Food and materials labs keep asking us for a benchtop vacuum drying oven for samples that spoil in a normal one. They want to watch the samples through the door while they dry. I need at least 22 litres inside and six levels, each taking a 250 mm square load of dishes 25 mm high and 5 kg. It has to hold any temperature up to 90 °C, with every level within 5 °C of the setting. The samples are only damp with water, so no acids and no solvents.

The customer brings a pump of about 2 litres a second with a KF25 hose (ISO 2861). It should get the empty oven below 2 mbar within ten minutes. Air or inert gas must come back in gently by hand. Power is 110 V through a standard IEC C14 inlet, and it may draw 6 A at most because the circuit is shared. If the control sticks on, the oven has to stop heating by itself, and nobody should be able to touch hot glass. It stands on a 600 mm deep bench under a wall shelf 520 mm up, in a space 750 mm wide, counting everything that sticks out with the door shut. Two people carry it, so keep it under 65 kg. The door should open at least 160 degrees. People lean on open doors, so a 100 N push at the handle mustn't bend anything.

Plan on 2,000 a year at a middle price: cost matters, but a leaking oven comes straight back. We're a sheet-metal shop with a small machining corner. There is no money for press tools the size of a panel, though small tools and moulds are fine. Assembly is by hand at a bench.

The designer's answer:

**A box that the air wants to crush**

Below 2 mbar every wall carries practically the full 0.1 MPa, and that governs the design more than the samples do. Six levels of 25 mm dishes need about 30 mm of pitch. I choose 31, which leaves 29 clear over 2 mm shelves and gives seven levels in a chamber 300 wide, 300 deep and 275 high: 24.6 litres.

A cylinder carries pressure best. But round the same 300 x 275 section it would be 407 across, with 58% more volume to pump and 13 kN on its door instead of about 8. So the chamber is a box, and flat walls need help. A plain 2.5 mm wall of 300 x 275, held at its edges, would reach about 0.34 x 0.1 x 275² / 2.5² = 410 MPa, twice the yield of 304. A 5 mm wall would do, but adds 8 kg. Ribs of 25 x 25 x 3 angle add less than half of that. With 120 between them the 2.5 mm wall sees 0.1 x 120² / (2 x 2.5²) = 115 MPa. Two frames of ribs go round the chamber, two stand on its back, and a lapped ring stiffens the mouth.

The controls go beside the chamber, on the left. A row of them above or below would need about 100 mm more height, and the oven is already 458 high under a 520 shelf.

**A door that seals itself**

The air presses on the window with 302.5 x 277.5 x 0.1 = 8.4 kN. Hinges and latch should never feel that. If the glass were fixed in the door, the stray between door and rim, which I put at up to 1.4 mm, would also have to come out of the gasket. Instead the sealing pane floats. Four nylon shoes hold its undrilled corners and slide on posts, 3 mm outward and 3.5 inward. Four springs of 37 N press it on a silicone gasket that grips the chamber's rim. A flared lip on the gasket makes the first seal; then the vacuum pulls the pane home on the bead. I estimate 1.9 mm of draw, which with the stray makes 3.3. That leaves 0.2 before the nuts stop the pane and the door takes the load, too little for two estimates: both have to be measured before release, and the nuts set further in if need be.

The pane is 12.7 mm toughened glass at about 0.33 x 0.1 x 277.5² / 12.7² = 16 MPa. At 8 mm it would be at 40, too near the 50 I allow for a lasting load. A 4 mm guard pane, 29 mm in front of it, keeps hands off while the door is shut.

The latch only works against the springs, so a quarter-turn handle with a ramped cam is enough. The open door is harder. At 180 degrees it meets a buffer 24 mm from the pivot, and the handle is 405 out, so 100 N becomes 1.7 kN. A bar inside the door backs the sheet there. The lower hinge is 4 mm plate, and a 5 mm backing with a long tail spreads its moment along the front plate.

**Heat without air**

Nothing convects in a vacuum. Heated shelves would warm samples best, but every shelf would need wires through the wall and a plug to undo for cleaning. I heat the walls from outside: four mica plates of 125 W on both sides, floor and back, each 110 x 224, so 0.5 W/cm². Aluminium clamp plates press them flat and even out the heat. The price is a slow warm-up and some spread between shelves.

The four heaters are in series: 500 W, 4.5 A. None can heat unless the back one does, so the wall sensor and both cut-outs sit there. The cut-outs are a 180 °C thermostat and a 216 °C one-shot link. The thermostat is reset by hand: one that closes by itself as the walls cool would let a stuck control heat again and again until somebody switched the oven off. A second probe under the middle shelf gives the temperature that is shown and set.

Glass wool in 12 mm plies goes round the chamber, three deep on most sides. A partition keeps supply, relay and controls out of the hot part.

**Pumping and venting**

The pump alone needs 25/2 x ln(1000/2) = 78 s. About a metre of 8 mm bore adds some 45 s. A 4 mm bore has a sixteenth of the conductance and would add about 12 minutes, which fails, so the suction line is 10 x 1 copper with an 8 mm ball valve. Gauge and vent manage with 6 x 1. The vent is a rubber sleeve turned over a 2 mm hole. The pump pipe has a bow in it that takes up the case's scatter.

**Making it in this shop**

At 2,000 a year, most large panels are laser cut and folded: 1.2 mm DC01 for the case's wrapper and base, 1.5 for the door's skin. The case is one wrapper spot-welded to base, rails and partition, then powder coated. The chamber is one 304 strip bent to R22 corners and closed along the roof, and a flat back, with its tight seams TIG welded inside where they can be wiped. Small repeated pieces such as shelf rails and clamp plates earn small press tools. Wool, tape and film are die-cut. Handle, knob, fascia and pane shoes are moulded with draft and even walls. Stubs, pins and most valve parts are turned; the valve's body is milled.

Glass, heaters, probes, cut-outs, relay, 12 V supply, gauge, switches, pipe fittings and the door lead's bellows are bought.

Assembly starts with the welded, coated case, then the front plate with keeper, lower hinge and wool collar. The chamber gets its heaters and sensors on the bench and slides in from behind until four lugs meet the front plate; that sets the rim square to the door. It is screwed down from below and most of the wool is packed in. Control panel, gear plate, pipes and rear plate follow, then gasket and shelves, then the door, and last the wool at the back and the back and side covers.

**Against the brief**

- Samples in view: met, through a window of 312 x 288, larger than the chamber's mouth.
- Volume, levels: met, 24.6 litres against 22 and seven against six.
- Load of 250 mm square and 25 high: met on six levels, with 268 between the side ledges and 29 clear. On the seventh the shelf probe hangs over the load and leaves 22.5.
- 5 kg a level: met; a shelf bends at about 10 MPa, against a yield of about 190, and sags 1.2 mm of the 4 spare over the dishes.
- Up to 90 °C: to be tested; the control is laid out for 100.
- Every level within 5 °C: to be tested. I expect about 7 °C between the coolest and warmest shelf, so it depends on calibrating the probe to the middle shelf.
- Below 2 mbar in ten minutes: about 2 by calculation, to be tested with real seals.
- KF25 and C14: met, with a 40 mm flange recessed 26.2 for the centring ring, and a 10 A inlet.
- Leaks: to be tested; the rise of pressure to allow has to be worked out, and every oven held to it before it ships.
- Gentle venting: to be tested with air; missed for inert gas, as the vent has no connection for a gas hose. A hand needle valve with a hose tail must replace the sleeve; where it and its hose find room beside the gauge has to be worked out, and whether the sprung pane lets the gas out safely if its pressure is set too high has to be tested.
- 6 A: met, 4.5 + 0.3 = 4.8 A.
- Safe with the control stuck on: to be tested. At 180 °C the walls lose about 0.05 x 0.7 / 0.036 x 155 = 150 W through the wool, and I put the other losses at as much again, so 500 W takes them there. The thermostat then opens and stays open; resetting it means taking off the back cover and the wool behind it. The peak has to be measured, and a normal warm-up, which brings the heaters to about 160 °C, mustn't trip it.
- No hot glass to touch: missed with the door open, when the sealing pane's inner face is bare. The latch needs a lock that holds, even with the power off, until that pane is cool enough to touch, and the heaters must stay off unless it is locked, because the vacuum can hold an unlatched door shut. The release temperature has to be worked out, and hot samples will have to wait for it. With the door shut the guard pane covers it; how warm that gets is to be tested. The model that follows still lacks this lock and the gas valve, and both hold up its release.
- Size: met for the oven itself, 666 wide of 750 over louvres and bellows, 510 deep of 600 over handle and port, 458 high of 520 over the upper pivot. Whether hose and mains plug fit the 90 mm left behind isn't shown; the buyer must be asked how the hose bends, and it may need an elbow.
- 65 kg: about 54 estimated, to be weighed.
- Door: met, 180 degrees against 160.
- 100 N on the open door: to be tested. I estimate 160 MPa in hinge and front plate against a yield of 205, with more at sharp corners, so those have to be worked out and the first door gets this push.
- Middle price: not costed; parts, tools and hours have to be priced before release.

I accept some weak spots. The shelves need about two hours to warm up under vacuum. The open door reaches 400 mm past the case on the right. The valve must be shut by hand before the pump stops. The gasket is a yearly spare.

design.py (build123d, millimetres) builds the pieces and their assembly, and ends with product, the parts list, where each made piece names the folder of its shop programs. Its other words: bodies: what moves as one, the first standing still; joins: how the copies of a body hold; joints: a tree, each at 0 in the pose drawn; after: joints that move first; stops: copies that meet at the end of a range; springs: their two ends; cables: drawn only; order: each copy with the way it comes from, and how far; show: about six seconds of the product at work; along: threaded on before the wire is fixed; slings: cloth or cord fast to two bodies; carries: the load of its use; yearly: how many are made in a year; spec: the ratings, loads, sizes and flows of such a product; turn: leaves its place by turning; tools: tool points with their payload; harnesses: wires and cables with their ends, holds and runs, cut to length. Part 1 of 5:

FILE: design.py
import math
from functools import cache

from build123d import *


# x runs from the case's left side, y back from its front, z up from the bench. Pairs on the front are (x, z).

# ---- Case
WIDTH, DEPTH, HEIGHT = 595, 380, 435
FOOT_D, FOOT_H, FOOT_SEAT = 30, 20, 6
TOP = FOOT_H + HEIGHT
MIDDLE = FOOT_H + HEIGHT / 2
CASE_T, COVER_T, REAR_T, BRACKET_T = 1.2, 1, 1.5, 1.5  # sheet thicknesses
REAR_Y, COVER_Y = DEPTH + REAR_T, DEPTH + COVER_T
CORNER_GAP = 0.25  # between flanges that meet
RIM, SEAM = 5, 0.5
FLANGE, FLANGE_HOLE = 16, 9.5  # hidden flanges and their screw line
FLOOR, ROOF = FOOT_H + CASE_T, TOP - CASE_T
FOOT_XS, FOOT_YS = (26, 526), (23, 347)
BEARER_YS, BEARER_H, BEARER_CROWN, BEARER_W, BEARER_HOLE = (73, FOOT_YS[1]), 16, 24, 46, 8
RAIL_T, RAIL_H, RAIL_L, HEEL_WINDOW = 2, 22, WIDTH - 8, 11
SPLIT_X = 141  # seam between control panel and front plate
PAN_DEPTH, PAN_H = 21, HEIGHT - 2 * (RIM + SEAM)
PANEL_W, PANEL_X = SPLIT_X - RIM - 2 * SEAM, (SPLIT_X + RIM) / 2
FRONT_W, FRONT_X, FRONT_T = WIDTH - SPLIT_X - RIM - 2 * SEAM, (WIDTH - RIM + SPLIT_X) / 2, 1.5
PAN_SCREW_RISE = PAN_H / 2 - FLANGE_HOLE
PANEL_SCREW_XS = (PANEL_X - 25, PANEL_X + 25)
FRONT_SCREW_XS = (FRONT_X - 195, FRONT_X, FRONT_X + 195)
PARTITION_X, PARTITION_FLANGE = 137, 32  # its hot face and its rear flange
BAY_X = PARTITION_X - CASE_T
REAR_SPLIT = PARTITION_X - PARTITION_FLANGE / 2
REAR_SCREW_ZS = (MIDDLE - 178, MIDDLE, MIDDLE + 178)
REAR_PLATE_SCREWS = [(x, z) for x in (FLANGE_HOLE, REAR_SPLIT - 8) for z in REAR_SCREW_ZS]
BACK_X = (REAR_SPLIT + WIDTH) / 2
BACK_SCREWS = [(x, z) for x in (REAR_SPLIT + 7, WIDTH - FLANGE_HOLE) for z in REAR_SCREW_ZS] + [(BACK_X, TOP - FLANGE_HOLE), (BACK_X, FOOT_H + FLANGE_HOLE)]
SHELL_NUTS, PARTITION_NUTS, BASE_NUTS = REAR_PLATE_SCREWS[:3] + BACK_SCREWS[3:7], REAR_PLATE_SCREWS[3:] + BACK_SCREWS[:3], BACK_SCREWS[7:]
SIDE_W, SIDE_H, SIDE_R, SIDE_Z = 280, 286, 3, 208
SIDE_LAP, OPENING_R = 16, 6
SIDE_SCREW_PITCH, SIDE_SCREW_Z = 160, 343
LOUVRE_L, LOUVRE_W, LOUVRE_H = 85, 14, 4
LOUVRE_ROWS, LOUVRE_PITCH, LOUVRE_COLUMNS, LOUVRE_Z = 5, 21, 116, 262
HOOK_PITCH, HOOK_ANGLE, HOOK_W, HOOK_PAD, HOOK_TONGUE = 180, 25, 24, 16, 12
BOND_SCREW = (266, 442)  # (y, z) on the left side
DUCT_D, DUCT_WALL, DUCT_L, DUCT_TAP_L, DUCT_DRILL_L = 20, 3, 452, 12, 16  # the door lead's tube
CASE_GLAND = (38, FLOOR + RAIL_T + DUCT_D / 2)  # (y, z) where the bellows meets the right side
BELLOWS_D, BELLOWS_ROOT, BELLOWS_FOLDS, FOLD_CREST, CUFF_L = 28, 17, 22, 1.2, 5
BELLOWS_WALL, CUFF_LIP, CUFF_GRIP, FITTING_NECK, FITTING_HEAD = 1.5, 2, 0.5, 20, (25, 23, 2)  # the last: across, flats, high
FITTING_D, FITTING_L, FITTING_BORE, FITTING_NUT = 16, 7, 12, (19, 2.8)  # M16 x 1.5; the lead's terminals pass its bore
GROMMET_D, THIN_LEAD_D, THICK_LEAD_D, CLIP_T, CLIP_REACH, MOUNT_W, MOUNT_H = 12, 3, 4.5, 1.2, 12, 19, 4.5
SENSOR_GROMMET, HEATER_GROMMET = (335, 127), (335, 235)  # (y, z) in the partition
PIPE_SLOT, TWIN_SLOT, TWIN_SLOT_Z, KEY_ACCESS = 22, 56, 356, 16
REAR_SLOT, REAR_SLOTS, REAR_SLOT_PITCH, REAR_SLOT_RISE = (60, 4), 6, 10, 150

# ---- Chamber
CX, CZ = 365, 239  # axis of chamber, window and door
ROOM_W, ROOM_H, ROOM_D, ROOM_R = 300, 275, 300, 22
WALL = 2.5
MOUTH_Y = -14
ROOM_Y = MOUTH_Y + ROOM_D / 2
BACK_Y = MOUTH_Y + ROOM_D + WALL
HALF_W, HALF_H = ROOM_W / 2 + WALL, ROOM_H / 2 + WALL
RIB, RIB_T, RIB_LANE, RIB_HOLE = 25, 3, 120, 14  # angle stiffeners
MOUTH_RING_Y, WELD_GAP = 25.5, 0.1
LOCATOR_W, LOCATOR_L, LOCATOR_PITCH, LOCATOR_NOTCH = 10, 20, 210, 8  # the lugs that set the rim's place
SUPPORT_T, SUPPORT_WEB, SUPPORT_TOP_X, SUPPORT_FOOT_X = 2, 172, 158, 186
SUPPORT_Y, SUPPORT_L, SUPPORT_FLANGES = sum(BEARER_YS) / 2, 316, (24, 26)
SUPPORT_H = CZ - HALF_H - RIB - FLOOR - BEARER_H
RIB_BOLT_YS = (ROOM_Y - RIB_LANE / 2 - RIB_HOLE, ROOM_Y + RIB_LANE / 2 + RIB_HOLE)
GASKET_IN, GASKET_OUT, GASKET_SKIRT, GASKET_HEAD, GASKET_SQUEEZE = 1, 10, 7, 8, 0.4  # latched; in 65 Shore A the air's 8.4 kN squeeze it on to 2.0 to 2.3, about 25%
GASKET_GRIP, GASKET_APRON, SKIRT_EDGE = 0.5, 13, 0.5  # on the chamber's wall
GASKET_SHOULDER, BEAD_W, BEAD_FLAT, LIP_OUT, LIP_EDGE, LIP_ROOT = 5.5, 7.5, 3, 13.5, 9, 2
SHELF_T, SHELF_PITCH, SHELF_TOP, SHELF_D = 2, 31, 347.5, 282
SHELF_W, LOW_SHELF_W, TRAY_W, TRAY_LIP = 285, 291, 294, SHELF_PITCH + SHELF_T
SHELF_ZS = [SHELF_TOP - 2 * k * SHELF_PITCH for k in range(4)]
TRAY_ZS = [z - SHELF_PITCH for z in SHELF_ZS[:3]]
LEDGE, LEDGE_L, LEDGE_T, HOLD_DOWN_L, HOLD_DOWN_GAP = 16, 260, 2, 230, 1.5
HEATER_W, HEATER_L, HEATER_T, HEATER_R, HEATER_HOLE, HEATER_NOTCH = 110, 224, 3, 3, 7, 12  # 0.5 W a square centimetre
LEAD_BOX, LEAD_RISE = (14, 8, 8), 5  # where a heater's leads leave it
CLAMP_T, STUD_GRID = 3, (60, 56, 2, 4)  # pitches and counts, across and along
CLAMP_STUDS, HEATER_STACK = STUD_GRID[2] * STUD_GRID[3], HEATER_T + CLAMP_T
SERVICE_X = 250  # the column of stubs on the chamber's back
SENSOR_AT, SENSOR_SIZE = (CX, CZ - HEATER_L / 2), (4, 20)  # the wall's sensor, in the back heater's notch
PROBE_AT, PROBE_SIZE = (262, TRAY_ZS[1] - SHELF_T - 5), (3, 170)  # the shelves' probe, under the middle one and clear of the heaters
VENT_STUB_Z, GAUGE_STUB_Z, CHAMBER_EARTH_Z, STUB_HOLE, STUB_H, STUB_COLLAR = 305, 345, 202, 12, 18, 5
THERMOSTAT_PITCH, CUTOUT_SPACING, CUTOUT_EAR = 24, 34, 0.5  # both cut-outs sit in the middle of the back heater's clamp
CUTOUT_GRID = (THERMOSTAT_PITCH, CUTOUT_SPACING, 2, 2)
THERMOSTAT_TABS, FUSE_TABS = (12, 20), (16, 18)  # pitch, height
BLOCK_X, BLOCK_POLES, BLOCK_PITCH, BLOCK_W, BLOCK_H, BLOCK_MOUTH = 484, 5, 12, 20, 14, 6  # the heaters' terminal block
BLOCK_CLIP_RISE, RIB_CLIP_ZS, WRAP_CLIP_X, WRAP_CLIP_Y = 70, (368, 190), 122, 262  # where the hot leads are held
SENSOR_BOSS_D, SENSOR_BOSS_H, SENSOR_TAP_L, SENSOR_NECK = 18, 16, 10.5, 14
WOOL_T, WOOL_SQUEEZE, WOOL_PLIES, FLOOR_PLIES, COLLAR_PLIES = 12, 2, 3, 2, 2
COLLAR_SIZE, MOUTH_GAP = (390, 360), 1
JACKET_T, JACKET_XS, JACKET_Y, JACKET_Z = WOOL_PLIES * WOOL_T, (PARTITION_X, WIDTH - CASE_T), PAN_DEPTH + RAIL_T, FLOOR + BEARER_H
JACKET_W, JACKET_L, JACKET_H = JACKET_XS[1] - JACKET_XS[0], DEPTH - JACKET_T + WOOL_SQUEEZE - JACKET_Y, ROOF - JACKET_Z
SIDE_WOOL, BACK_WOOL = (JACKET_L, JACKET_H), (JACKET_W, JACKET_H)
TOP_WOOL, FLOOR_WOOL = (JACKET_W - 2 * (JACKET_T - WOOL_SQUEEZE), JACKET_L), (2 * SUPPORT_WEB, JACKET_L)

# ---- Door
DOOR_W, DOOR_H, DOOR_D, DOOR_T, DOOR_Y = 440, 418, 31, 1.5, -70
DOOR_IN = DOOR_Y + DOOR_T
WINDOW_W, WINDOW_H, WINDOW_R = 312, 288, 20
TAPE_T, TAPE_SETBACK, GUARD_T, GUARD_LAP = 1, 0.5, 4, 7
PANE_W, PANE_H, PANE_R, PANE_T, POST_OUT = 344, 320, 12, 12.7, 2  # the posts stand outside its corners
PANE_LIFT, PANE_DRAW = 3, 3.5  # its float: out to the posts' shoulders, in to the adjusting nuts. The vacuum draws it in 1.9 at most, and rim and door stray 1.4
PANE_Y, POST_PITCH = MOUTH_Y - GASKET_HEAD, (PANE_W + 2 * POST_OUT, PANE_H + 2 * POST_OUT)
SHOE_WALL, SHOE_REACH, SHOE_EYE, SHOE_BORE, SHOE_BED = 2.5, 23, 15, 7.5, 0.5  # the last: room for the silicone
SHOE_H, SHOE_Y = PANE_T + SHOE_BED + 2 * SHOE_WALL, PANE_Y - PANE_T - SHOE_WALL
POST_L, POST_BASE, POST_HEX, POST_GUIDE, POST_THREAD_L = 64, 12, 14, 10, 13
POST_SINK, POST_TAP_L, POST_DRILL_L = 8.8, 11.5, 14
SPRING_D, SPRING_WIRE, SPRING_COILS, SPRING_FREE = 14, 1.6, 5, 25.5  # 37 N each with the door latched
SPRING_L = SHOE_Y - DOOR_IN - POST_BASE
LINER_SPACER_L, LINER_SCREW_PITCH = 26, (320, 384)
LINER_Y, LINER_LAP, LINER_FLANGE, LINER_RELIEF = DOOR_IN + LINER_SPACER_L + COVER_T, 4, 20.5, 1.5
REVEAL_W, REVEAL_H, REVEAL_CORNER = WINDOW_W + 2 * LINER_LAP, WINDOW_H + 2 * LINER_LAP, 26
LEDS, LED_PITCH, LED_Y = 15, 16, -53.5
EDGE_SECTION = [(-1.7, -3), (-0.4, -3), (-0.5, 0), (0.5, 0), (0.4, -3), (1.7, -3), (1.7, 1.8), (-1.7, 1.8)]
PIVOT_X, PIVOT_Y, PIVOT_D, SHOULDER_D, PIN_PLAY, PIVOT_WASHER = 570, -60, 10, 8, 0.3, (8.4, 15, 1.6)
PIVOT_PLAY, PIN_SLOT = 0.2, 1.5
UPPER_PIN_L, PIN_HEX, PIN_HEAD, LOWER_PIN_L, PIN_STUD_D, PIN_STUD_L, PIN_COLLAR = 20, 14, 4, 12, 6, 17, (16, 1)
BUSH_WALL, BUSH_L, BOSS_D, BOSS_L = 1, 8, 13, 12
BAR_L, BAR_W, BAR_END, BAR_REBATE = 42, 20, 10, 2  # the lower boss, which reaches behind the door's stop
UPPER_SEAT, LOWER_SEAT = SHOULDER_D + 2 * BUSH_WALL, PIVOT_D + 2 * BUSH_WALL
HINGE_X, HINGE_W, HINGE_REACH, HINGE_LEAF, HINGE_T, LOWER_HINGE_T, HINGE_R = 554.5, 53, 69, 30, 3, 4, 5
HINGE_SCREW_PITCH, HINGE_SCREW_DROP = 14.5, 21
DOOR_STOP_ARM, DOOR_STOP_W, DOOR_STOP_L, BUFFER_T = 24, 12, 20, 3  # block and buffer on the lower hinge, under the bellows
DOOR_STOP_Y = 2 * PIVOT_Y - DOOR_Y + BUFFER_T
UPPER_HINGE_Z, LOWER_HINGE_Z = CZ + DOOR_H / 2 + 1.5 + HINGE_T, CZ - DOOR_H / 2 - 2 - LOWER_HINGE_T  # their outer faces
SHOULDER_L = UPPER_HINGE_Z + PIVOT_WASHER[2] + PIN_PLAY - (CZ + DOOR_H / 2 - DOOR_T)
NUT_PLATE_W, NUT_PLATE_EDGE, NUT_PLATE_T = 50, 12, 5
BACKING_W, BACKING_H, BACKING_EDGE, BACKING_TAIL = 62, 52, 14.5, 105  # the last two: from the middle screw
LATCH = (165, 267)
HANDLE_GAP = 1
HANDLE_ROWS = [(13, 10.5, 36), (-14, 12.5, 41), (-86, 11.5, 41), (-107, 7.5, 22)]  # up from the spindle, half width, out from the root
HANDLE_BACK = [(-107, 19), (-84, 28), (-15, 28), (-13.5, 0)]  # (up, out) along the finger side; the root leans 3 degrees, where the mould's halves shut on each other
FINGER_R, HANDLE_BEVEL, HANDLE_RECESS, RECESS_DEPTH = 9, 1.2, (13, 20), 1.2
THUMB_PAD, THUMB_DROP, THUMB_SLOPE, ARROW_DROP, ARROW_L, ARROW_W, ARROW_SHAFT = (17.5, 26), 71, 1.5, 76, 15, 9, 4
HANDLE_WALL, HANDLE_RIB_T, HANDLE_RIBS, HANDLE_BOSS_D, WAVE_WASHER_H = 2.4, 1.4, (-38, -62), 11.5, 0.6
SPINDLE_D, FLATS, SPINDLE_GRIP, GRIP_FLATS, GRIP_FLAT_L, CAM_FLAT_L, CAM_STUD_L = 8, 6, 35, 5, 24, 4.4, 13.5
LATCH_BUSH_D, LATCH_BUSH_L, LATCH_BUSH_FLATS, LATCH_HEAD, NOTCH_DEPTH, LATCH_PIN_SINK = 14, 26, 12.5, (17, 6), 4, 2.4
LATCH_PLATE, LATCH_PLATE_T = (30, 70), 3
HANDLE_BOSS_Z = LATCH_HEAD[1] + WAVE_WASHER_H - HANDLE_GAP
CAM_Y, CAM_T, CAM_REACH, CAM_RAMP = -17.5, 5, 24, 3.5
CAM_W, RAMP_L, RAMP_START, CAM_SEAT = 20, 12, 6, DOOR_Y - HANDLE_GAP - CAM_Y
LATCH_PIN_Z, GRIP_FLAT_Z = LATCH_PIN_SINK - HANDLE_GAP - LATCH_BUSH_L, (HANDLE_BOSS_Z + SPINDLE_GRIP) / 2
KEEPER_T, KEEPER_W, KEEPER_DROP, KEEPER_NOSE, KEEPER_WEB, KEEPER_END = 3, 22, 58, 13.5, CAM_REACH + 5, 80  # the last four: down from the spindle
DOOR_GLAND = CONDUIT_Y, CONDUIT_Z = -54, 54
BELLOWS_R, BELLOWS_START = math.dist(DOOR_GLAND, CASE_GLAND) / 2, WIDTH + CUFF_L - CX - DOOR_W / 2
BELLOWS_L = BELLOWS_START + math.pi * BELLOWS_R + CUFF_L
DOOR_EARTH, DOOR_TIE = (490, 68), (550, CONDUIT_Z)

# ---- Controls
FASCIA_W, FASCIA_H, FASCIA_R, FASCIA_D, FASCIA_WALL, FASCIA_Z = 98, 151, 5, 6, 2.2, 256.5
FASCIA_SCREW_PITCH, INSERT_D, INSERT_L, INSERT_BOSS_D, BOSS_FLOOR, FASCIA_PLAY = (84, 137), 4, 4, 7.2, 1.5, 0.3
OVERLAY, OVERLAY_SIZE, OVERLAY_R, OVERLAY_T, OVERLAY_RECESS = (70, 288.5), (79, 75), 1.5, 0.25, 0.4
UPPER_DISPLAY, UPPER_DISPLAY_SIZE = (71.5, 309.5), (50.3, 19)
LOWER_DISPLAY, LOWER_DISPLAY_SIZE = (78, 290), (40, 16)
LAMPS = [(63.5 + 11.2 * k, 275.5) for k in range(4)]
KEY_Z, KEY_D, SET_KEY_X, SET_KEY_L = 263, 13, 42, 17
KEY_XS = [62 + 18 * k for k in range(3)]
KEY_PROUD, KEY_EDGE = 1, 0.8  # over the overlay
MAT_SIZE, MAT_WALL, KEY_PEG_D, KEY_PLAY, TACT_H = (76, 17), 0.7, 5, 0.12, 4.3
BOARD, BOARD_SIZE, BOARD_R, BOARD_T, BOARD_Y = (71, 286), (78, 70), 2, 1.6, 2.5
BOARD_WINDOW = (BOARD_SIZE[0] + 4, BOARD_SIZE[1] + 2)  # in the panel
POWER_SOCKET, SENSOR_SOCKET, PROBE_SOCKET = (104, 291.7), (104, 304.5), (105, 272)
BOARD_SCREWS = [(x, z) for x in (38, 104) for z in (281, 314)]
ROCKERS = [(96, 235), (96, 203)]  # light, power
ROCKER_RIM, ROCKER_CUT, ROCKER_TILT = (31, 25, 2.2), (28.5, 22), 8
ROCKER_DEPTH, ROCKER_IN, ROCKER_OUT = 17, [(-10, 5.5), (-10, -5.5)], [(0, 5.5), (0, -5.5)]  # tabs of both poles
GAUGE, BEZEL_D, GAUGE_D, GAUGE_SWEEP = (89, 385.5), 57, 50, 260
POINTER_L, POINTER_TAIL, SCALE_R = 21, 9.5, 18
GAUGE_DEPTH, GAUGE_NOSE, GAUGE_STUD_PITCH, YOKE_H, YOKE_W = 24, 44, 36, 26, 20
VENT, SLEEVE_D, SLEEVE_L, SLEEVE_SLOT, FLUTES, FLUTE_R, FLUTE_START, VENT_SHUT = (42, 366.5), 22, 25, (1.4, 14, 1), 12, 1.6, 8, 135
VENT_RING = (12.2, 24, 0.5)  # bright shim under the stem's hexagon
VENT_D, VENT_L, VENT_FLANGE, VENT_GROOVE, VENT_PORT, VENT_HOLE, VENT_NOSE = 12, 21, (16, 2.5), (17.5, 19.5), 14, 2, 18
SLEEVE_GRIP, SLEEVE_BAND, SLEEVE_PLAY, SLEEVE_BEAD = 0.5, 7, 0.2, 0.9  # the grip, on the radius, is five times the bore's scatter; its band begins so far before the port
VALVE, KNOB_D, KNOB_H, KNOB_BAR = (90, 129), 57, 26, (53, 12)
KNOB_SKIRT, KNOB_TROUGH, TROUGH_DEPTH, KNOB_CAP = 5, (49.5, 8.5), 1.2, (48.5, 7.5, 3.6)
KNOB_WALL, HUB_D, HUB_HOLE, KNOB_WELL, KNOB_CAP_T, STEM_TAP_L, STEM_DRILL_L = 2, 12, 16, 6.6, 0.5, 7, 9
BALL_Y, BALL_D, VALVE_BORE, VALVE_CAVITY, CAVITY_FLOOR = 40.5, 16, 8, 18.5, 8.9
VALVE_FACE, VALVE_END, ELBOW_RISE, ELBOW_NOSE = 25, 27, 13, 25  # from the ball's centre, then from the port
VALVE_W, VALVE_H, CAP_FACE, SEAT_FACE, SEAT_BACK, PORT_FLOOR, PORT_TAP_L = 30, 40, 21.5, 5, 9, 12.5, 12
CAP_D, CAP_HEX, CAP_TAP_END, CAP_RING, CAP_RING_ROOM = 20, 25, 7, (17.5, 2), (21, 2.6)  # M20 x 1.5; O-ring, and the counterbore for it
RING_LEAD_L, RING_LEAD_ANGLE, CAP_COLLAR_D = 1.5, 20, 20.8  # ISO 3601-2 lead-in to that counterbore, and the collar that pushes the ring through it
CAP_SHOULDER, RING_MOUTH_D = CAP_FACE - RING_LEAD_L, CAP_RING_ROOM[0] + 2 * RING_LEAD_L * math.tan(math.radians(RING_LEAD_ANGLE))
GLAND_D, GLAND_HEX, GLAND_FOOT, COLLAR_D, COLLAR_SEAT = 14, 16, 19, 11, 15.5  # M14 x 1
STEM_FOOT, STEM_TOP, STEM_FLATS, TANG, STEM_RING, STEM_RING_Z = 5.2, 43, 5.5, 3, (5.6, 1.5), 12.5
VALVE_SCREWS, VALVE_TAP_L, VALVE_STUD_PITCH = [(10, -15.5), (-10, 15.5)], 8, 62
STOP_RADIUS, STOP_Z, STOP_T, SADDLE_L, SADDLE_W, SADDLE_ROOM = 12, 28.5, 3, 78, 44, 42
KNOB_GAP = 1
KNOB_SEAT, HUB_L = STEM_TOP - BALL_Y - KNOB_GAP, BALL_Y + KNOB_GAP - STOP_Z - STOP_T
PANEL_EARTH = (120, 70)

# ---- Pipes and electrics, all
BIG, SMALL, PIPE_PITCH = (10, 16), (6, 12), 1.5  # tube and thread of ISO 8434-1 10L and 6L
SOCKET_DEPTH, PIPE_WALL, PIPE_BEND, PIPE_Y = 7, 1, 20, 336
PUMP_LOOP, PUMP_LOOP_DIP = (75, 140), 30  # reach and length of the bow that takes up the case's scatter; degrees below level
G14, G14_CORE, G18, G18_CORE = 13.157, 11.8, 9.728, 8.8  # ISO 228 G1/4 and G1/8, and their tap drills
SUCTION_Z, PUMP_Z = VALVE[1] + VALVE_END + ELBOW_RISE, VALVE[1] - VALVE_END - ELBOW_RISE
WOOL_NOTCH_W, WOOL_NOTCH_L, WOOL_NOTCH_RISE = 12, 16, SUCTION_Z - ROOF + JACKET_H / 2
PORT_OUT, PORT_NOSE, PORT_FUNNEL, PORT_FLATS, PORT_FLAT_L = 16.5, 20, (3, 8), 24, 5
KF_D, KF_RIM, KF_RECESS, KF_NECK, KF_BORE = 40, 3, (26.2, 2.5), 28, 24  # ISO 2861 KF25
INLET, INLET_CUT, INLET_PITCH, BREAKER, BREAKER_D = (58, 170), (27.5, 20), 40, (58, 225), 12
INLET_PINS, INLET_DEPTH = [(-7, -2), (7, -2), (0, 2)], 16  # L, N, earth. IEC 60320: seen from outside with earth up, L is on the left
BREAKER_TABS, BREAKER_DEPTH = [(9, 0), (-9, 0)], 32  # line, load
GEAR_W, GEAR_H, GEAR_T, GEAR_Z, SPACER_L = 190, 140, 2, 263, 28
GEAR_SCREW_PITCH = (GEAR_W - 16, GEAR_H - 16)
SUPPLY_AT, SUPPLY_SIZE, SUPPLY_PITCH, SUPPLY_TAP_L = (50, 11), (78, 51, 28), 55, 4  # places on the gear plate: forward, up
SUPPLY_BLOCK, SUPPLY_POLE, RELAY_POLES, SCREW_SEAT = (31, -3.5), 7.62, (48.6, 25.4), 15
RELAY_AT, RELAY_SIZE, RELAY_PITCH = (-40, 30), (60, 45, 23), 47.6
STRIP_AT, POLES, POLE_PITCH, POLE_L, POLE_RISE = (-36, -42), 3, 10, 19, 3.9
CASE_EARTHS = [(356, 205), (226, 140), (143, 140), (105, 140), (95, 70)]  # (y, z) on the partition: for inlet, chamber, supply, panel, door
REAR_EARTH = (45, 428)
TAB, TAB_L, LUG_T = (0.8, 6.3), 9, 0.8  # IEC 61210 tabs; ring lugs
MAINS_TIES, SENSOR_TIES = [(y, 186) for y in (290, 255, 195, 122)], [(y, 105) for y in (270, 190, 110)]  # (y, z) along the partition
SENSOR_RISER, DOOR_RISER = [(62, z) for z in (160, 255)], [(37, z) for z in (115, 190)]
SILL_TIE_X = 122
GEAR_TIES = [((84, -47), 0), ((50, 60), 0), ((-84, -12), 0), ((-84, -46), 90)]  # place and turn: 12 V, relay input, heater lead, relay load

# ---- Standard parts
PRESS, RUNNING, PANEL_PLAY = 0.04, 0.08, 0.4  # interference of press fits, play of running fits and of bushes in cut holes
CUT_PLAY, MOULD_PLAY = 0.2, 0.12  # of laser-cut and of moulded seats on a shaft
EDGE_BREAK = 0.25  # on the cut edges of door and pump port
DRAFT, ROOT_R = 0.6, 0.6  # mouldings: degrees on ribs and bosses, radius of inside corners
ROLL_PIN_D, ROLL_PIN_L = 3, 14  # ISO 8752
SEAT_D, SEAT_H = 10, 1.5  # collar of the M4 studs that take lugs and clips
CONE_WASHER = (9, 1)  # DIN 6796 M4, pressed flat
CLEAR = {3: 3.4, 4: 4.5, 5: 5.5, 6: 6.6}  # ISO 273
WIDE = {4: 5, 5: 6, 6: 7}  # across bends and welds
PITCH = {3: 0.5, 4: 0.7, 5: 0.8, 6: 1}
PAN_HEAD = {3: (5.6, 2.4), 4: (8, 3.1), 5: (9.5, 3.7)}  # ISO 7045
BUTTON_HEAD = {5: (9.5, 2.75, 3), 6: (10.5, 3.3, 4)}  # ISO 7380
NUT = {3: (5.5, 2.4), 4: (7, 3.2), 5: (8, 4.7), 6: (10, 5.2)}  # ISO 4032
FLANGE_NUT = {4: (10, 0.8, 4.6), 6: (14.2, 1.1, 6)}  # DIN 6923
WASHER = {3: (3.2, 7, 0.5), 5: (5.3, 10, 1), 6: (6.4, 12, 1.6)}  # ISO 7089
LOCK_WASHER = {3: (3.2, 6, 0.4), 4: (4.3, 8, 0.5), 12: (13, 20.5, 1), 14: (15, 24, 1), 16: (17, 26, 1.2)}  # DIN 6798
CLINCH = {3: (4.2, 6.3, 1.5), 4: (5.4, 7.9, 2), 5: (6.4, 8.7, 2), 6: (8.7, 11, 4)}  # hole, body, height

LOW = (Align.CENTER, Align.CENTER, Align.MIN)
HIGH = (Align.CENTER, Align.CENTER, Align.MAX)
CUT = Mode.SUBTRACT


# ---- Sketches and sheet-metal features
def outline(*points):
    return Face(Wire.make_polygon([(u, v, 0) for u, v in points]))


def half_section(*points):
    """(radius, z) round one side of a turned piece."""
    return Plane.XZ * outline(*points)


def hexagon(flats, z=0):
    with BuildSketch(Plane.XY.offset(z)) as sketch:
        RegularPolygon(flats / 2, 6, major_radius=False)
    return sketch.sketch


def double_d(d, flats, z=0):
    with BuildSketch(Plane.XY.offset(z)) as sketch:
        Circle(d / 2)
        Rectangle(d, flats, mode=Mode.INTERSECT)
    return sketch.sketch


def room_outline(grow):
    with BuildSketch() as sketch:
        RectangleRounded(ROOM_W + 2 * grow, ROOM_H + 2 * grow, ROOM_R + grow)
    return sketch.sketch


def window_outline(grow):
    with BuildSketch() as sketch:
        RectangleRounded(WINDOW_W + 2 * grow, WINDOW_H + 2 * grow, WINDOW_R + grow)
    return sketch.sketch


def end_rim(builder, end):
    """The outermost edge of a turned piece's lower (0) or upper (-1) end."""
    return builder.edges().group_by(Axis.Z)[end].sort_by(SortBy.LENGTH)[-1]


def level_edges(builder, z):
    return builder.edges().filter_by_position(Axis.Z, z - 0.01, z + 0.01)


def relief(d, pitch, shoulder, way, wide=2):
    """Section of the groove in which a thread ends; the thread lies toward way from z = shoulder."""
    r, deep = d / 2, 0.7 * pitch
    return half_section((r, shoulder), (r - deep, shoulder), (r - deep, shoulder + way * wide), (r, shoulder + way * (wide + deep)))


def drilled(d, mouth, bottom):
    """Section of a blind hole with its drill's point."""
    return half_section((0, mouth), (d / 2, mouth), (d / 2, bottom), (0, bottom + math.copysign(0.3 * d, bottom - mouth)))


def corner_chamfer(flats, z, way):
    """Section that takes the corners off a hexagon's end, which faces toward way, at 30 degrees."""
    r = flats / 2 - 0.2
    return half_section((r, z), (r + 3, z), (r + 3, z - way * 3 * math.tan(math.radians(30))))


def cone_seat(size, mouth, way):
    """ISO 8434-1 24 degree seat and tube stop, open at z = mouth toward way."""
    r = size[0] / 2
    return half_section((0, mouth), (r + 1.15, mouth), (r + 0.05, mouth - way * 5.2), (r + 0.05, mouth - way * SOCKET_DEPTH), (0, mouth - way * SOCKET_DEPTH))


def bent(t, *points):
    """Section of folded sheet, inner radius t. The points follow one face; the metal lies to their left."""
    path = [Vector(*p) for p in points]
    ways = [(b - a).normalized() for a, b in zip(path, path[1:])]
    lefts = [Vector(-w.Y, w.X) for w in ways]
    edges = [Edge.make_line(path[0], path[0] + lefts[0] * t), Edge.make_line(path[-1], path[-1] + lefts[-1] * t)]
    for depth in (0, t):
        last = path[0] + lefts[0] * depth
        for corner, a, b in zip(path[1:], lefts, lefts[1:]):
            reach = 2 * t if a.cross(b).Z > 0 else -t
            centre = corner + (a + b) * (reach / (1 + a.dot(b)))
            start, mid, end = (centre + n * (depth - reach) for n in (a, (a + b).normalized(), b))
            edges += [Edge.make_line(last, start), Edge.make_three_point_arc(start, mid, end)]
            last = end
        edges.append(Edge.make_line(last, path[-1] + lefts[-1] * depth))
    return Face(Wire.combine(edges)[0])


def flange(length, high, t, lip=0, wings=0, overlap=0, mitre=False):
    """Edge flange along X on a sheet that lies on z = 0 toward +y. lip: a return. To close a corner, the leg runs on by wings, or leg and bend by overlap."""
    with BuildPart() as part:
        path = [(lip, high)] * bool(lip) + [(0, high), (0, 0), (3 * t, 0)]
        extrude(Plane.YZ * bent(t, *path), length / 2 + overlap, both=True)
        if wings:
            with Locations((0, t / 2, 2 * t + CORNER_GAP)):
                Box(length + 2 * wings, t, high - 2 * t - CORNER_GAP - bool(lip) * (2 * t + CORNER_GAP), align=LOW)
        if overlap:
            with Locations((0, 2.5 * t)), GridLocations(length + overlap, 0, 2, 1):
                Box(overlap, t, t, align=LOW, mode=CUT)
        if mitre:
            for s in (-1, 1):
                extrude(Plane.XZ * outline((s * length / 2, 2 * t), (s * length, 2 * t), (s * length, high), (s * (length / 2 - high + 2 * t), high)), t, both=True, mode=CUT)
    return part.part


def between_bends(size, t):
    return size - 4 * t - 2 * CORNER_GAP


def pan(w, h, deep, t, lip=0):
    """Folded pan, its face on z = 0 and its flanges toward -z. The corners overlap, with a relief slit, and are not welded"""
    with BuildPart() as part:
        Box(w - 4 * t, h - 4 * t, t, align=HIGH)
        for s in (-1, 1):
            with Locations(Plane((0, s * h / 2, 0), x_dir=(s, 0, 0), z_dir=(0, 0, -1))):
                add(flange(between_bends(w, t), deep, t, lip=lip, wings=t))
            with Locations(Plane((s * w / 2, 0, 0), x_dir=(0, -s, 0), z_dir=(0, 0, -1))):
                add(flange(h - 4 * t, deep, t, overlap=2 * t - CORNER_GAP))
    return part.part


def louvre_wedge():
    with BuildPart() as wedge:
        extrude(Plane.YZ * outline((-LOUVRE_W / 2, 0), (LOUVRE_W / 2, 0), (-LOUVRE_W / 2, LOUVRE_H)), LOUVRE_L / 2, both=True)
        ends = outline((-LOUVRE_L / 2, 0), (LOUVRE_L / 2, 0), (LOUVRE_L / 2 - 2 * LOUVRE_H, 2 * LOUVRE_H), (2 * LOUVRE_H - LOUVRE_L / 2, 2 * LOUVRE_H))
        extrude(Plane.XZ * ends, LOUVRE_W, both=True, mode=Mode.INTERSECT)
    return wedge.part


def about(centre, *points):
    return [(u - centre[0], v - centre[1]) for u, v in points]


# ---- Case
def make_shell():
    """Roof and both sides in one blank. Origin: the lower front left corner."""
    t = CASE_T
    with BuildPart() as shell:
        extrude(Plane.XZ.offset(-DEPTH / 2) * bent(t, (WIDTH, 0), (WIDTH, HEIGHT), (0, HEIGHT), (0, 0)), DEPTH / 2 - 2 * t, both=True)
        with Locations((WIDTH / 2, DEPTH / 2, HEIGHT)), GridLocations(WIDTH, DEPTH - 4 * t, 2, 2):
            Box(4 * t, 2 * CORNER_GAP, 4 * t, mode=CUT)  # relief slits
        for y, way, high in ((0, 1, RIM), (DEPTH, -1, FLANGE)):
            with Locations(Plane((WIDTH / 2, y, HEIGHT), x_dir=(-way, 0, 0), z_dir=(0, 0, -1))):
                add(flange(WIDTH - 4 * t, high, t, overlap=2 * t - CORNER_GAP, mitre=True))
            with Locations(*[Plane((x, y, HEIGHT / 2), x_dir=(0, 0, -way * s), z_dir=(s, 0, 0)) for x, s in ((0, 1), (WIDTH, -1))]):
                add(flange(between_bends(HEIGHT, t), high, t, mitre=True))
        with BuildSketch(Plane.YZ):
            with Locations((DEPTH / 2, SIDE_Z - FOOT_H)):
                RectangleRounded(SIDE_W - 2 * SIDE_LAP, SIDE_H - 2 * SIDE_LAP, OPENING_R)
            with Locations((DEPTH / 2, SIDE_SCREW_Z - FOOT_H)), GridLocations(SIDE_SCREW_PITCH, 0, 2, 1):
                Circle(CLINCH[4][0] / 2)
            with Locations(*about((0, FOOT_H), BOND_SCREW)):
                Circle(CLEAR[3] / 2)
        extrude(amount=t, mode=CUT)
        with BuildSketch(Plane.YZ.offset(WIDTH)):
            with Locations(*about((0, FOOT_H), CASE_GLAND)):
                Circle(FITTING_D / 2 + SEAM)
        extrude(amount=-t, mode=CUT)
        with BuildSketch(Plane.XZ.offset(-DEPTH)):
            with Locations(*about((0, FOOT_H), *SHELL_NUTS)):
                Circle(CLINCH[4][0] / 2)
        extrude(amount=t, mode=CUT)
    return shell.part


def make_base():
    """Origin: as the shell's."""
    t = CASE_T
    with BuildPart() as base:
        with Locations((WIDTH / 2, DEPTH / 2)):
            Box(WIDTH - 6 * t, DEPTH - 4 * t, t, align=LOW)
        for y, turn, high in ((0, 0, RIM), (DEPTH, 180, FLANGE)):
            with Locations(Location((WIDTH / 2, y, 0), turn)):
                add(flange(WIDTH - 6 * t, high, t, overlap=3 * t - CORNER_GAP, mitre=True))
        with Locations(Location((t, DEPTH / 2, 0), -90), Location((WIDTH - t, DEPTH / 2, 0), 90)):
            add(flange(between_bends(DEPTH, t), FLANGE, t))  # spot-welded inside the shell
        with BuildSketch():
            with Locations(*[(x, y) for x in FOOT_XS for y in FOOT_YS]):
                Circle(CLINCH[5][0] / 2)
            with Locations(*[(CX + s * SUPPORT_FOOT_X, y) for s in (-1, 1) for y in BEARER_YS]):
                Circle(KEY_ACCESS / 2)  # way in to the chamber's screws
        extrude(amount=t, mode=CUT)
        with BuildSketch(Plane.YZ.offset(WIDTH - t)):
            with Locations(*about((0, FOOT_H), CASE_GLAND)):
                Rectangle(DUCT_D + 3, 2 * FLANGE)  # the lead duct bears on the shell
        extrude(amount=-3 * t, mode=CUT)
        with BuildSketch(Plane.XZ.offset(-DEPTH)):
            with Locations(*about((0, FOOT_H), *BASE_NUTS)):
                Circle(CLINCH[4][0] / 2)
        extrude(amount=t, mode=CUT)
    return base.part


def top_hat(y, t):
    """The corners of a bearer's section about y, from its front web to its rear edge."""
    half, crown = BEARER_CROWN / 2 - t, BEARER_H - t
    return [(y - half, 0), (y - half, crown), (y + half, crown), (y + half, 0), (y + BEARER_W / 2, 0)]


def make_bearer():
    """Carries the chamber's supports over the rear feet"""
    with BuildPart() as bearer:
        extrude(Plane.YZ * bent(RAIL_T, (-BEARER_W / 2, 0), *top_hat(0, RAIL_T)), RAIL_L / 2, both=True)
        with Locations((CX - WIDTH / 2, 0)), GridLocations(2 * SUPPORT_FOOT_X, 0, 2, 1):
            Hole(BEARER_HOLE / 2)
    return bearer.part


def rail_holes(rise):
    with BuildSketch(Plane.XZ) as holes:
        with Locations(*[(x - WIDTH / 2, rise) for x in PANEL_SCREW_XS + FRONT_SCREW_XS]):
            Circle(WIDE[4] / 2)
    return holes.sketch


def make_sill():
    """Lower front rail and front bearer in one."""
    hat = BEARER_YS[0] - PAN_DEPTH
    with BuildPart() as sill:
        extrude(Plane.YZ * bent(RAIL_T, (0, RAIL_H), (0, 0), *top_hat(hat, RAIL_T)), RAIL_L / 2, both=True)
        extrude(rail_holes(MIDDLE - PAN_SCREW_RISE - FLOOR), -RAIL_T, mode=CUT)
        with Locations((CX - WIDTH / 2, hat)), GridLocations(2 * SUPPORT_FOOT_X, 0, 2, 1):
            Hole(BEARER_HOLE / 2)
        with Locations(*about((WIDTH / 2, PAN_DEPTH), *[(x, FOOT_YS[0]) for x in FOOT_XS])):
            Box(HEEL_WINDOW, HEEL_WINDOW, HEEL_WINDOW, mode=CUT)  # room for the foot's nut
    return sill.part


def make_head_rail():
    with BuildPart() as rail:
        extrude(Plane.YZ * bent(RAIL_T, (RAIL_T, -RAIL_H), (RAIL_T, 0), (-FLANGE, 0)), RAIL_L / 2, both=True)
        extrude(rail_holes(MIDDLE + PAN_SCREW_RISE - ROOF), -RAIL_T, mode=CUT)
    return rail.part


def make_partition():
    """Origin: on the hot face, at the case's front, on the base."""
    t, high, nose, step = CASE_T, ROOF - FLOOR, PAN_DEPTH + RAIL_T + 1, BEARER_H + 1
    foot = (BEARER_YS[0] + BEARER_W / 2 + 1, BEARER_YS[1] - BEARER_W / 2 - 1)
    rear = (step, high - step)
    with BuildPart() as partition:
        edge = [(nose, step), (foot[0], step), (foot[0], 2 * t), (foot[1], 2 * t), (foot[1], step), (DEPTH - 2 * t, step), (DEPTH - 2 * t, high - 2 * t), (nose, high - 2 * t)]
        extrude(Plane.YZ * outline(*edge), t, dir=(-1, 0, 0))
        with Locations(Plane((0, sum(foot) / 2, 0), x_dir=(0, -1, 0), z_dir=(-1, 0, 0))):
            add(flange(foot[1] - foot[0], FLANGE, t))
        with Locations(Plane((0, DEPTH / 2, high), x_dir=(0, 1, 0), z_dir=(-1, 0, 0))):
            add(flange(DEPTH - 2 * nose, FLANGE, t))
        with Locations(Plane((0, DEPTH, high / 2), x_dir=(0, 0, -1), z_dir=(-1, 0, 0))):
            add(flange(rear[1] - rear[0], PARTITION_FLANGE, t))
        with BuildSketch(Plane.YZ):
            for z, wide in ((SUCTION_Z, PIPE_SLOT), (TWIN_SLOT_Z, TWIN_SLOT)):  # the pipes go in from behind
                with Locations((DEPTH, z - FLOOR)):
                    RectangleRounded(2 * (DEPTH - PIPE_Y) + PIPE_SLOT, wide, OPENING_R)
        extrude(amount=-PARTITION_FLANGE, mode=CUT)
        with BuildSketch(Plane.YZ):
            with Locations(*about((0, FLOOR), SENSOR_GROMMET, HEATER_GROMMET)):
                Circle(GROMMET_D / 2)
            with Locations(*about((0, FLOOR), CASE_GLAND)):
                Circle(DUCT_D / 2)  # clear of the lead duct's mouth
        extrude(amount=-t, mode=CUT)
        with BuildSketch(Plane.XZ.offset(-DEPTH)):
            with Locations(*about((PARTITION_X, FLOOR), *PARTITION_NUTS)):
                Circle(CLINCH[4][0] / 2)
        extrude(amount=t, mode=CUT)
    return partition.part


def make_front_plate():
    centre = (FRONT_X, MIDDLE)
    with BuildPart() as plate:
        add(pan(FRONT_W, PAN_H, PAN_DEPTH, FRONT_T, FLANGE))
        with BuildSketch():
            with Locations(*about(centre, (CX, CZ))):
                add(room_outline(WALL + MOUTH_GAP))
            with Locations(*about(centre, (HINGE_X, UPPER_HINGE_Z - HINGE_SCREW_DROP), (HINGE_X, LOWER_HINGE_Z + HINGE_SCREW_DROP))), GridLocations(HINGE_SCREW_PITCH, 0, 3, 1):
                Circle(WIDE[5] / 2)
            with Locations(*about(centre, (LATCH[0], LATCH[1] - KEEPER_DROP))), GridLocations(0, HINGE_SCREW_PITCH, 1, 3):
                Circle(WIDE[5] / 2)
        extrude(amount=-FRONT_T, mode=CUT)
        with BuildSketch(Plane.XY.offset(-PAN_DEPTH)):
            with Locations(*[(x - FRONT_X, s * PAN_SCREW_RISE) for x in FRONT_SCREW_XS for s in (-1, 1)]):
                Circle(CLINCH[4][0] / 2)
        extrude(amount=FRONT_T, mode=CUT)
    return plate.part


def make_side_cover():
    louvres = [Pos(0, LOUVRE_Z - SIDE_Z) * place for place in GridLocations(LOUVRE_COLUMNS, LOUVRE_PITCH, 2, LOUVRE_ROWS)]
    with BuildPart() as cover:
        with BuildSketch():
            RectangleRounded(SIDE_W, SIDE_H, SIDE_R)
            with Locations((0, SIDE_SCREW_Z - SIDE_Z)), GridLocations(SIDE_SCREW_PITCH, 0, 2, 1):
                Circle(CLEAR[4] / 2, mode=CUT)
        extrude(amount=COVER_T)
        with Locations(*louvres):
            with Locations((0, 0, COVER_T)):
                add(louvre_wedge())
            add(louvre_wedge(), mode=CUT)
    return cover.part


def make_cover_hook():
    """Spot-welded inside the side cover; it wedges over the opening's lower edge"""
    tip = Vector(0, -HOOK_TONGUE).rotate(Axis.Z, HOOK_ANGLE)
    with BuildPart() as hook:
        extrude(Plane.ZY * bent(COVER_T, (0, HOOK_PAD), (0, 0), (tip.X, tip.Y)), HOOK_W / 2, both=True)
    return hook.part


def make_rear_plate():
    """Seen from the front, its outer face on z = 0"""
    centre = (REAR_SPLIT / 2, MIDDLE)
    with BuildPart() as plate:
        with BuildSketch():
            RectangleRounded(REAR_SPLIT - 2 * SEAM, HEIGHT - 4 * SEAM, SIDE_R)
            with Locations(*about(centre, *REAR_PLATE_SCREWS)):
                Circle(WIDE[4] / 2, mode=CUT)
            with Locations(*about(centre, (VALVE[0], PUMP_Z))):
                Circle((BIG[1] + PANEL_PLAY) / 2, mode=CUT)
            with Locations(*about(centre, INLET)):
                RectangleRounded(*INLET_CUT, 2, mode=CUT)
                with GridLocations(INLET_PITCH, 0, 2, 1):
                    Circle(CLEAR[3] / 2, mode=CUT)
            with Locations(*about(centre, BREAKER)):
                Circle((BREAKER_D + PANEL_PLAY) / 2, mode=CUT)
            with Locations((0, REAR_SLOT_RISE)), GridLocations(0, REAR_SLOT_PITCH, 1, REAR_SLOTS):
                SlotOverall(*REAR_SLOT, mode=CUT)
        extrude(amount=REAR_T)
    return plate.part


def make_back_cover():
    """Seen from the front, its outer face on z = 0"""
    with BuildPart() as cover:
        with BuildSketch():
            RectangleRounded(WIDTH - REAR_SPLIT - 2 * SEAM, HEIGHT - 4 * SEAM, SIDE_R)
            with Locations(*about((BACK_X, MIDDLE), *BACK_SCREWS)):
                Circle(WIDE[4] / 2, mode=CUT)
        extrude(amount=COVER_T)
    return cover.part


def make_lead_duct():
    """The door lead is drawn through it, under the chamber. Its tapped end is the bellows fitting's nut."""
    with BuildPart() as duct:
        Cylinder(DUCT_D / 2, DUCT_L, align=HIGH)
        Hole(DUCT_D / 2 - DUCT_WALL)
        CounterBoreHole((FITTING_D - PIPE_PITCH) / 2, FITTING_D / 2, DUCT_TAP_L, DUCT_DRILL_L)
    return duct.part


def make_insulation(size):
    """One ply of soft glass wool, cut oversize and packed in. It is drawn free, into its neighbours."""
    with BuildPart() as ply:
        with BuildSketch():
            RectangleRounded(*size, WOOL_SQUEEZE)
        extrude(amount=WOOL_T)
    return ply.part


def make_side_insulation():
    """One die serves both sides. On the left the suction pipe lies in its notch; thin pipes and leads are pressed into that edge, and the back plies close over them."""
    with BuildPart() as ply:
        add(make_insulation(SIDE_WOOL))
        with Locations((JACKET_L / 2, WOOL_NOTCH_RISE)):
            Box(2 * WOOL_NOTCH_L, WOOL_NOTCH_W, WOOL_T, align=LOW, mode=CUT)
    return ply.part


def make_collar():
    """Glass wool round the chamber's mouth, which keeps the jacket's hot air off the front plate."""
    with BuildPart() as collar:
        add(make_insulation(COLLAR_SIZE))
        extrude(room_outline(WALL + MOUTH_GAP), WOOL_T, mode=CUT)
        with GridLocations(2 * (HALF_W + MOUTH_GAP), LOCATOR_PITCH, 2, 2):
            Box(2 * LOCATOR_W, LOCATOR_NOTCH, WOOL_T, align=LOW, mode=CUT)
    return collar.part


def make_foot():
    with BuildPart() as foot:
        revolve(half_section((2.65, 0), (FOOT_D / 2, 0), (FOOT_D / 2 - 1, -FOOT_H), (5.5, -FOOT_H), (5.5, -FOOT_SEAT), (2.65, -FOOT_SEAT)), Axis.Z)
        fillet(foot.edges().group_by(Axis.Z)[0].sort_by(SortBy.LENGTH)[-1], 2)
    return foot.part


def make_grommet(bore):
    """The sheet lies between z = 0 and its thickness; the bore grips the lead."""
    r = GROMMET_D / 2
    with BuildPart() as grommet:
        revolve(half_section((0, -1.5), (r + 2, -1.5), (r + 2, 0), (r, 0), (r, CASE_T), (r + 2, CASE_T), (r + 2, CASE_T + 1.5), (0, CASE_T + 1.5)), Axis.Z)
        Hole(bore / 2)
    return grommet.part

def make_p_clip(bore):
    """It lies on z = 0, its screw at the origin, the cable along X."""
    reach, r = -CLIP_REACH, bore / 2 + CLIP_T
    with BuildPart() as clip:
        with BuildSketch(Plane.YZ):
            with Locations((reach, 0)):
                Rectangle(CLIP_REACH + 5, 2 * CLIP_T, align=Align.MIN)
            with Locations((reach, r)):
                Circle(r)
                Circle(bore / 2, mode=CUT)
        extrude(amount=5, both=True)
        Hole(CLEAR[4] / 2)
    return clip.part


def make_tie_mount():
    """Self-adhesive base; the cable lies along X on its bridge."""
    with BuildPart() as mount:
        Box(MOUNT_W, MOUNT_W, 1.5, align=LOW)
        fillet(mount.edges().filter_by(Axis.Z), 2)
        Box(9, 4, MOUNT_H, align=LOW)
        with Locations((0, 0, 1.5)):
            Box(4.6, 4, 1.8, align=LOW, mode=CUT)
    return mount.part


# ---- Chamber
def make_chamber_wrap():
    """One strip, closed by a seam along the roof. The mouth lies on z = 0."""
    with BuildPart() as wrap:
        extrude(room_outline(WALL), -ROOM_D)
        extrude(room_outline(0), -ROOM_D, mode=CUT)
    return wrap.part


def make_chamber_back():
    with BuildPart() as plate:
        extrude(room_outline(WALL), WALL)
        with Locations(*about((CX, CZ), SENSOR_AT, PROBE_AT, *[(SERVICE_X, z) for z in (SUCTION_Z, VENT_STUB_Z, GAUGE_STUB_Z)])):
            Hole(STUB_HOLE / 2)
    return plate.part


def make_mouth_ring():
    """One of two L halves that hold the rim square against the air's pressure. Each is pushed home on its corner and
    stitch-welded."""
    with BuildPart() as half:
        with BuildSketch() as shape:
            Rectangle(2 * (HALF_W + RIB), 2 * (HALF_H + RIB))
            fillet(shape.vertices().group_by(Axis.X)[0].sort_by(Axis.Y)[0], ROOM_R + WALL + RIB)
            with Locations((-HALF_W - WELD_GAP, -HALF_H - WELD_GAP)):
                RectangleRounded(2 * ROOM_W, 2 * ROOM_H, ROOM_R + WALL, align=Align.MIN, mode=CUT)
        extrude(amount=WALL)
    return half.part


def make_locator():
    """One of four lugs, welded on edge to the side walls in a jig that stands on the rim. The chamber is pushed home until they meet
    the back of the front plate, which carries hinges and keeper, and is then screwed down."""
    with BuildPart() as lug:
        Box(LOCATOR_W, LOCATOR_L, LEDGE_T, align=LOW)
    return lug.part


def rib_section():
    """Angle with its heel at the origin; the toe toward +z is welded to the wall."""
    return Plane.YZ * outline((0, 0), (RIB, 0), (RIB, RIB_T), (RIB_T, RIB_T), (RIB_T, RIB), (0, RIB))


def mitred_rib(half):
    """One side of a frame round the chamber; half: from its middle to the end of its toe."""
    with BuildPart() as rib:
        extrude(rib_section(), half + RIB, both=True)
        extrude(Plane.XZ * outline((-half - RIB, 0), (half + RIB, 0), (half, RIB), (-half, RIB)), RIB, both=True, mode=Mode.INTERSECT)
    return rib.part


def make_upright_rib():
    return mitred_rib(HALF_H)


def make_roof_rib():
    return mitred_rib(HALF_W)


def make_floor_rib():
    with BuildPart() as rib:
        add(mitred_rib(HALF_W))
        with Locations((0, RIB_HOLE)), GridLocations(2 * SUPPORT_TOP_X, 0, 2, 1):
            Hole(WIDE[6] / 2)
    return rib.part


def make_back_rib():
    """Its weld runs round both ends."""
    with BuildPart() as rib:
        extrude(rib_section(), HALF_H, both=True)
    return rib.part


def make_chamber_support():
    """Z section; the web's outer face lies on x = 0."""
    t = SUPPORT_T
    with BuildPart() as support:
        extrude(Plane.XZ * bent(t, (-SUPPORT_FLANGES[0], SUPPORT_H - t), (-t, SUPPORT_H - t), (-t, 0), (SUPPORT_FLANGES[1], 0)), SUPPORT_L / 2, both=True)
        with Locations((SUPPORT_TOP_X - SUPPORT_WEB, 0)), GridLocations(0, RIB_BOLT_YS[1] - RIB_BOLT_YS[0], 1, 3):
            Hole(WIDE[6] / 2)
        with Locations((SUPPORT_FOOT_X - SUPPORT_WEB, 0)), GridLocations(0, BEARER_YS[1] - BEARER_YS[0], 1, 2):
            Hole(CLINCH[6][0] / 2)
    return support.part


def stub(size):
    """Weld stub with a compression end. Its spigot ends flush inside the chamber, where it is welded."""
    with BuildPart() as part:
        Cylinder(size[1] / 2 + 1, STUB_COLLAR, align=LOW)
        Cylinder(STUB_HOLE / 2 - WELD_GAP, WALL, align=HIGH)
        Cylinder(size[1] / 2, STUB_H, align=LOW)
        chamfer(end_rim(part, -1), 1)
        revolve(relief(size[1], PIPE_PITCH, STUB_COLLAR, 1, 3), Axis.Z, mode=CUT)
        Hole(size[0] / 2 - PIPE_WALL)
        revolve(cone_seat(size, STUB_H, 1), Axis.Z, mode=CUT)
    return part.part


def make_suction_stub():
    return stub(BIG)


def make_small_stub():
    return stub(SMALL)


def make_sensor_boss():
    with BuildPart() as boss:
        Cylinder(SENSOR_BOSS_D / 2, SENSOR_BOSS_H, align=LOW)
        chamfer(end_rim(boss, -1), 0.5)
        Cylinder(STUB_HOLE / 2 - WELD_GAP, WALL, align=HIGH)
        with Locations((0, 0, SENSOR_BOSS_H)):
            CounterBoreHole(G18_CORE / 2, G18 / 2, SENSOR_TAP_L)
    return boss.part


def make_shelf_rail():
    """Its upright leg guides the tray, clear of the gasket's skirt."""
    with BuildPart() as rail:
        extrude(Plane.XZ * bent(LEDGE_T, (0, LEDGE), (0, 0), (LEDGE, 0)), LEDGE_L / 2, both=True)
    return rail.part


def make_hold_down():
    """Ledge over a shelf and its tray, which keeps them level when they are drawn out. Welded from above"""
    with BuildPart() as ledge:
        Box(LEDGE, HOLD_DOWN_L, LEDGE_T, align=LOW)
    return ledge.part


def standing_shelf(wide):
    """Stands on its two legs; the top lies on z = 0."""
    with BuildPart() as shelf:
        extrude(Plane.XZ * bent(SHELF_T, (wide / 2, -SHELF_PITCH), (wide / 2, 0), (-wide / 2, 0), (-wide / 2, -SHELF_PITCH)), SHELF_D / 2, both=True)
    return shelf.part


def make_shelf():
    return standing_shelf(SHELF_W)


def make_low_shelf():
    """It has no tray, and slides in the lowest rails."""
    return standing_shelf(LOW_SHELF_W)


def make_tray():
    """Slides on the rails and carries the shelf above it."""
    with BuildPart() as tray:
        extrude(Plane.XZ * bent(SHELF_T, (-TRAY_W / 2, TRAY_LIP), (-TRAY_W / 2, 0), (TRAY_W / 2, 0), (TRAY_W / 2, TRAY_LIP)), SHELF_D / 2, both=True)
    return tray.part


def make_gasket():
    """Its groove's floor lies on the rim at z = 0. The flared lip follows the floating pane and makes the first seal;
    the bead takes the air's load. It is drawn free, into the pane and the wall."""
    crest, shoulder = GASKET_HEAD + GASKET_SQUEEZE, GASKET_SHOULDER
    groove = [(-GASKET_IN, 0), (-SKIRT_EDGE, -GASKET_SKIRT), (0, -GASKET_SKIRT), (0, 0), (WALL - GASKET_GRIP, 0), (WALL - GASKET_GRIP, -GASKET_APRON), (GASKET_OUT, -GASKET_APRON)]
    lip = [(GASKET_OUT, shoulder - 1), (LIP_OUT, LIP_EDGE), (LIP_OUT - 1, LIP_EDGE + 0.6), (GASKET_OUT - LIP_ROOT, shoulder)]
    bead = [(BEAD_W - GASKET_IN, shoulder), (WALL + BEAD_FLAT / 2, crest), (WALL - BEAD_FLAT / 2, crest), (-GASKET_IN, shoulder)]
    with BuildPart() as gasket:
        with BuildSketch(Plane((ROOM_W / 2, 0, 0), x_dir=(1, 0, 0), z_dir=(0, -1, 0))) as section:
            add(outline(*groove, *lip, *bead))
            fillet(section.vertices().filter_by_position(Axis.Y, crest - 0.1, crest + 0.1), 2)
        sweep(path=room_outline(0).wire())
    return gasket.part


def heater_outline(hole, *ends):
    with BuildSketch() as shape:
        RectangleRounded(HEATER_W, HEATER_L, HEATER_R)
        with GridLocations(*STUD_GRID):
            Circle(hole / 2, mode=CUT)
        with Locations(*[(0, end * HEATER_L / 2) for end in ends]):
            Circle(HEATER_NOTCH, mode=CUT)
    return shape.sketch
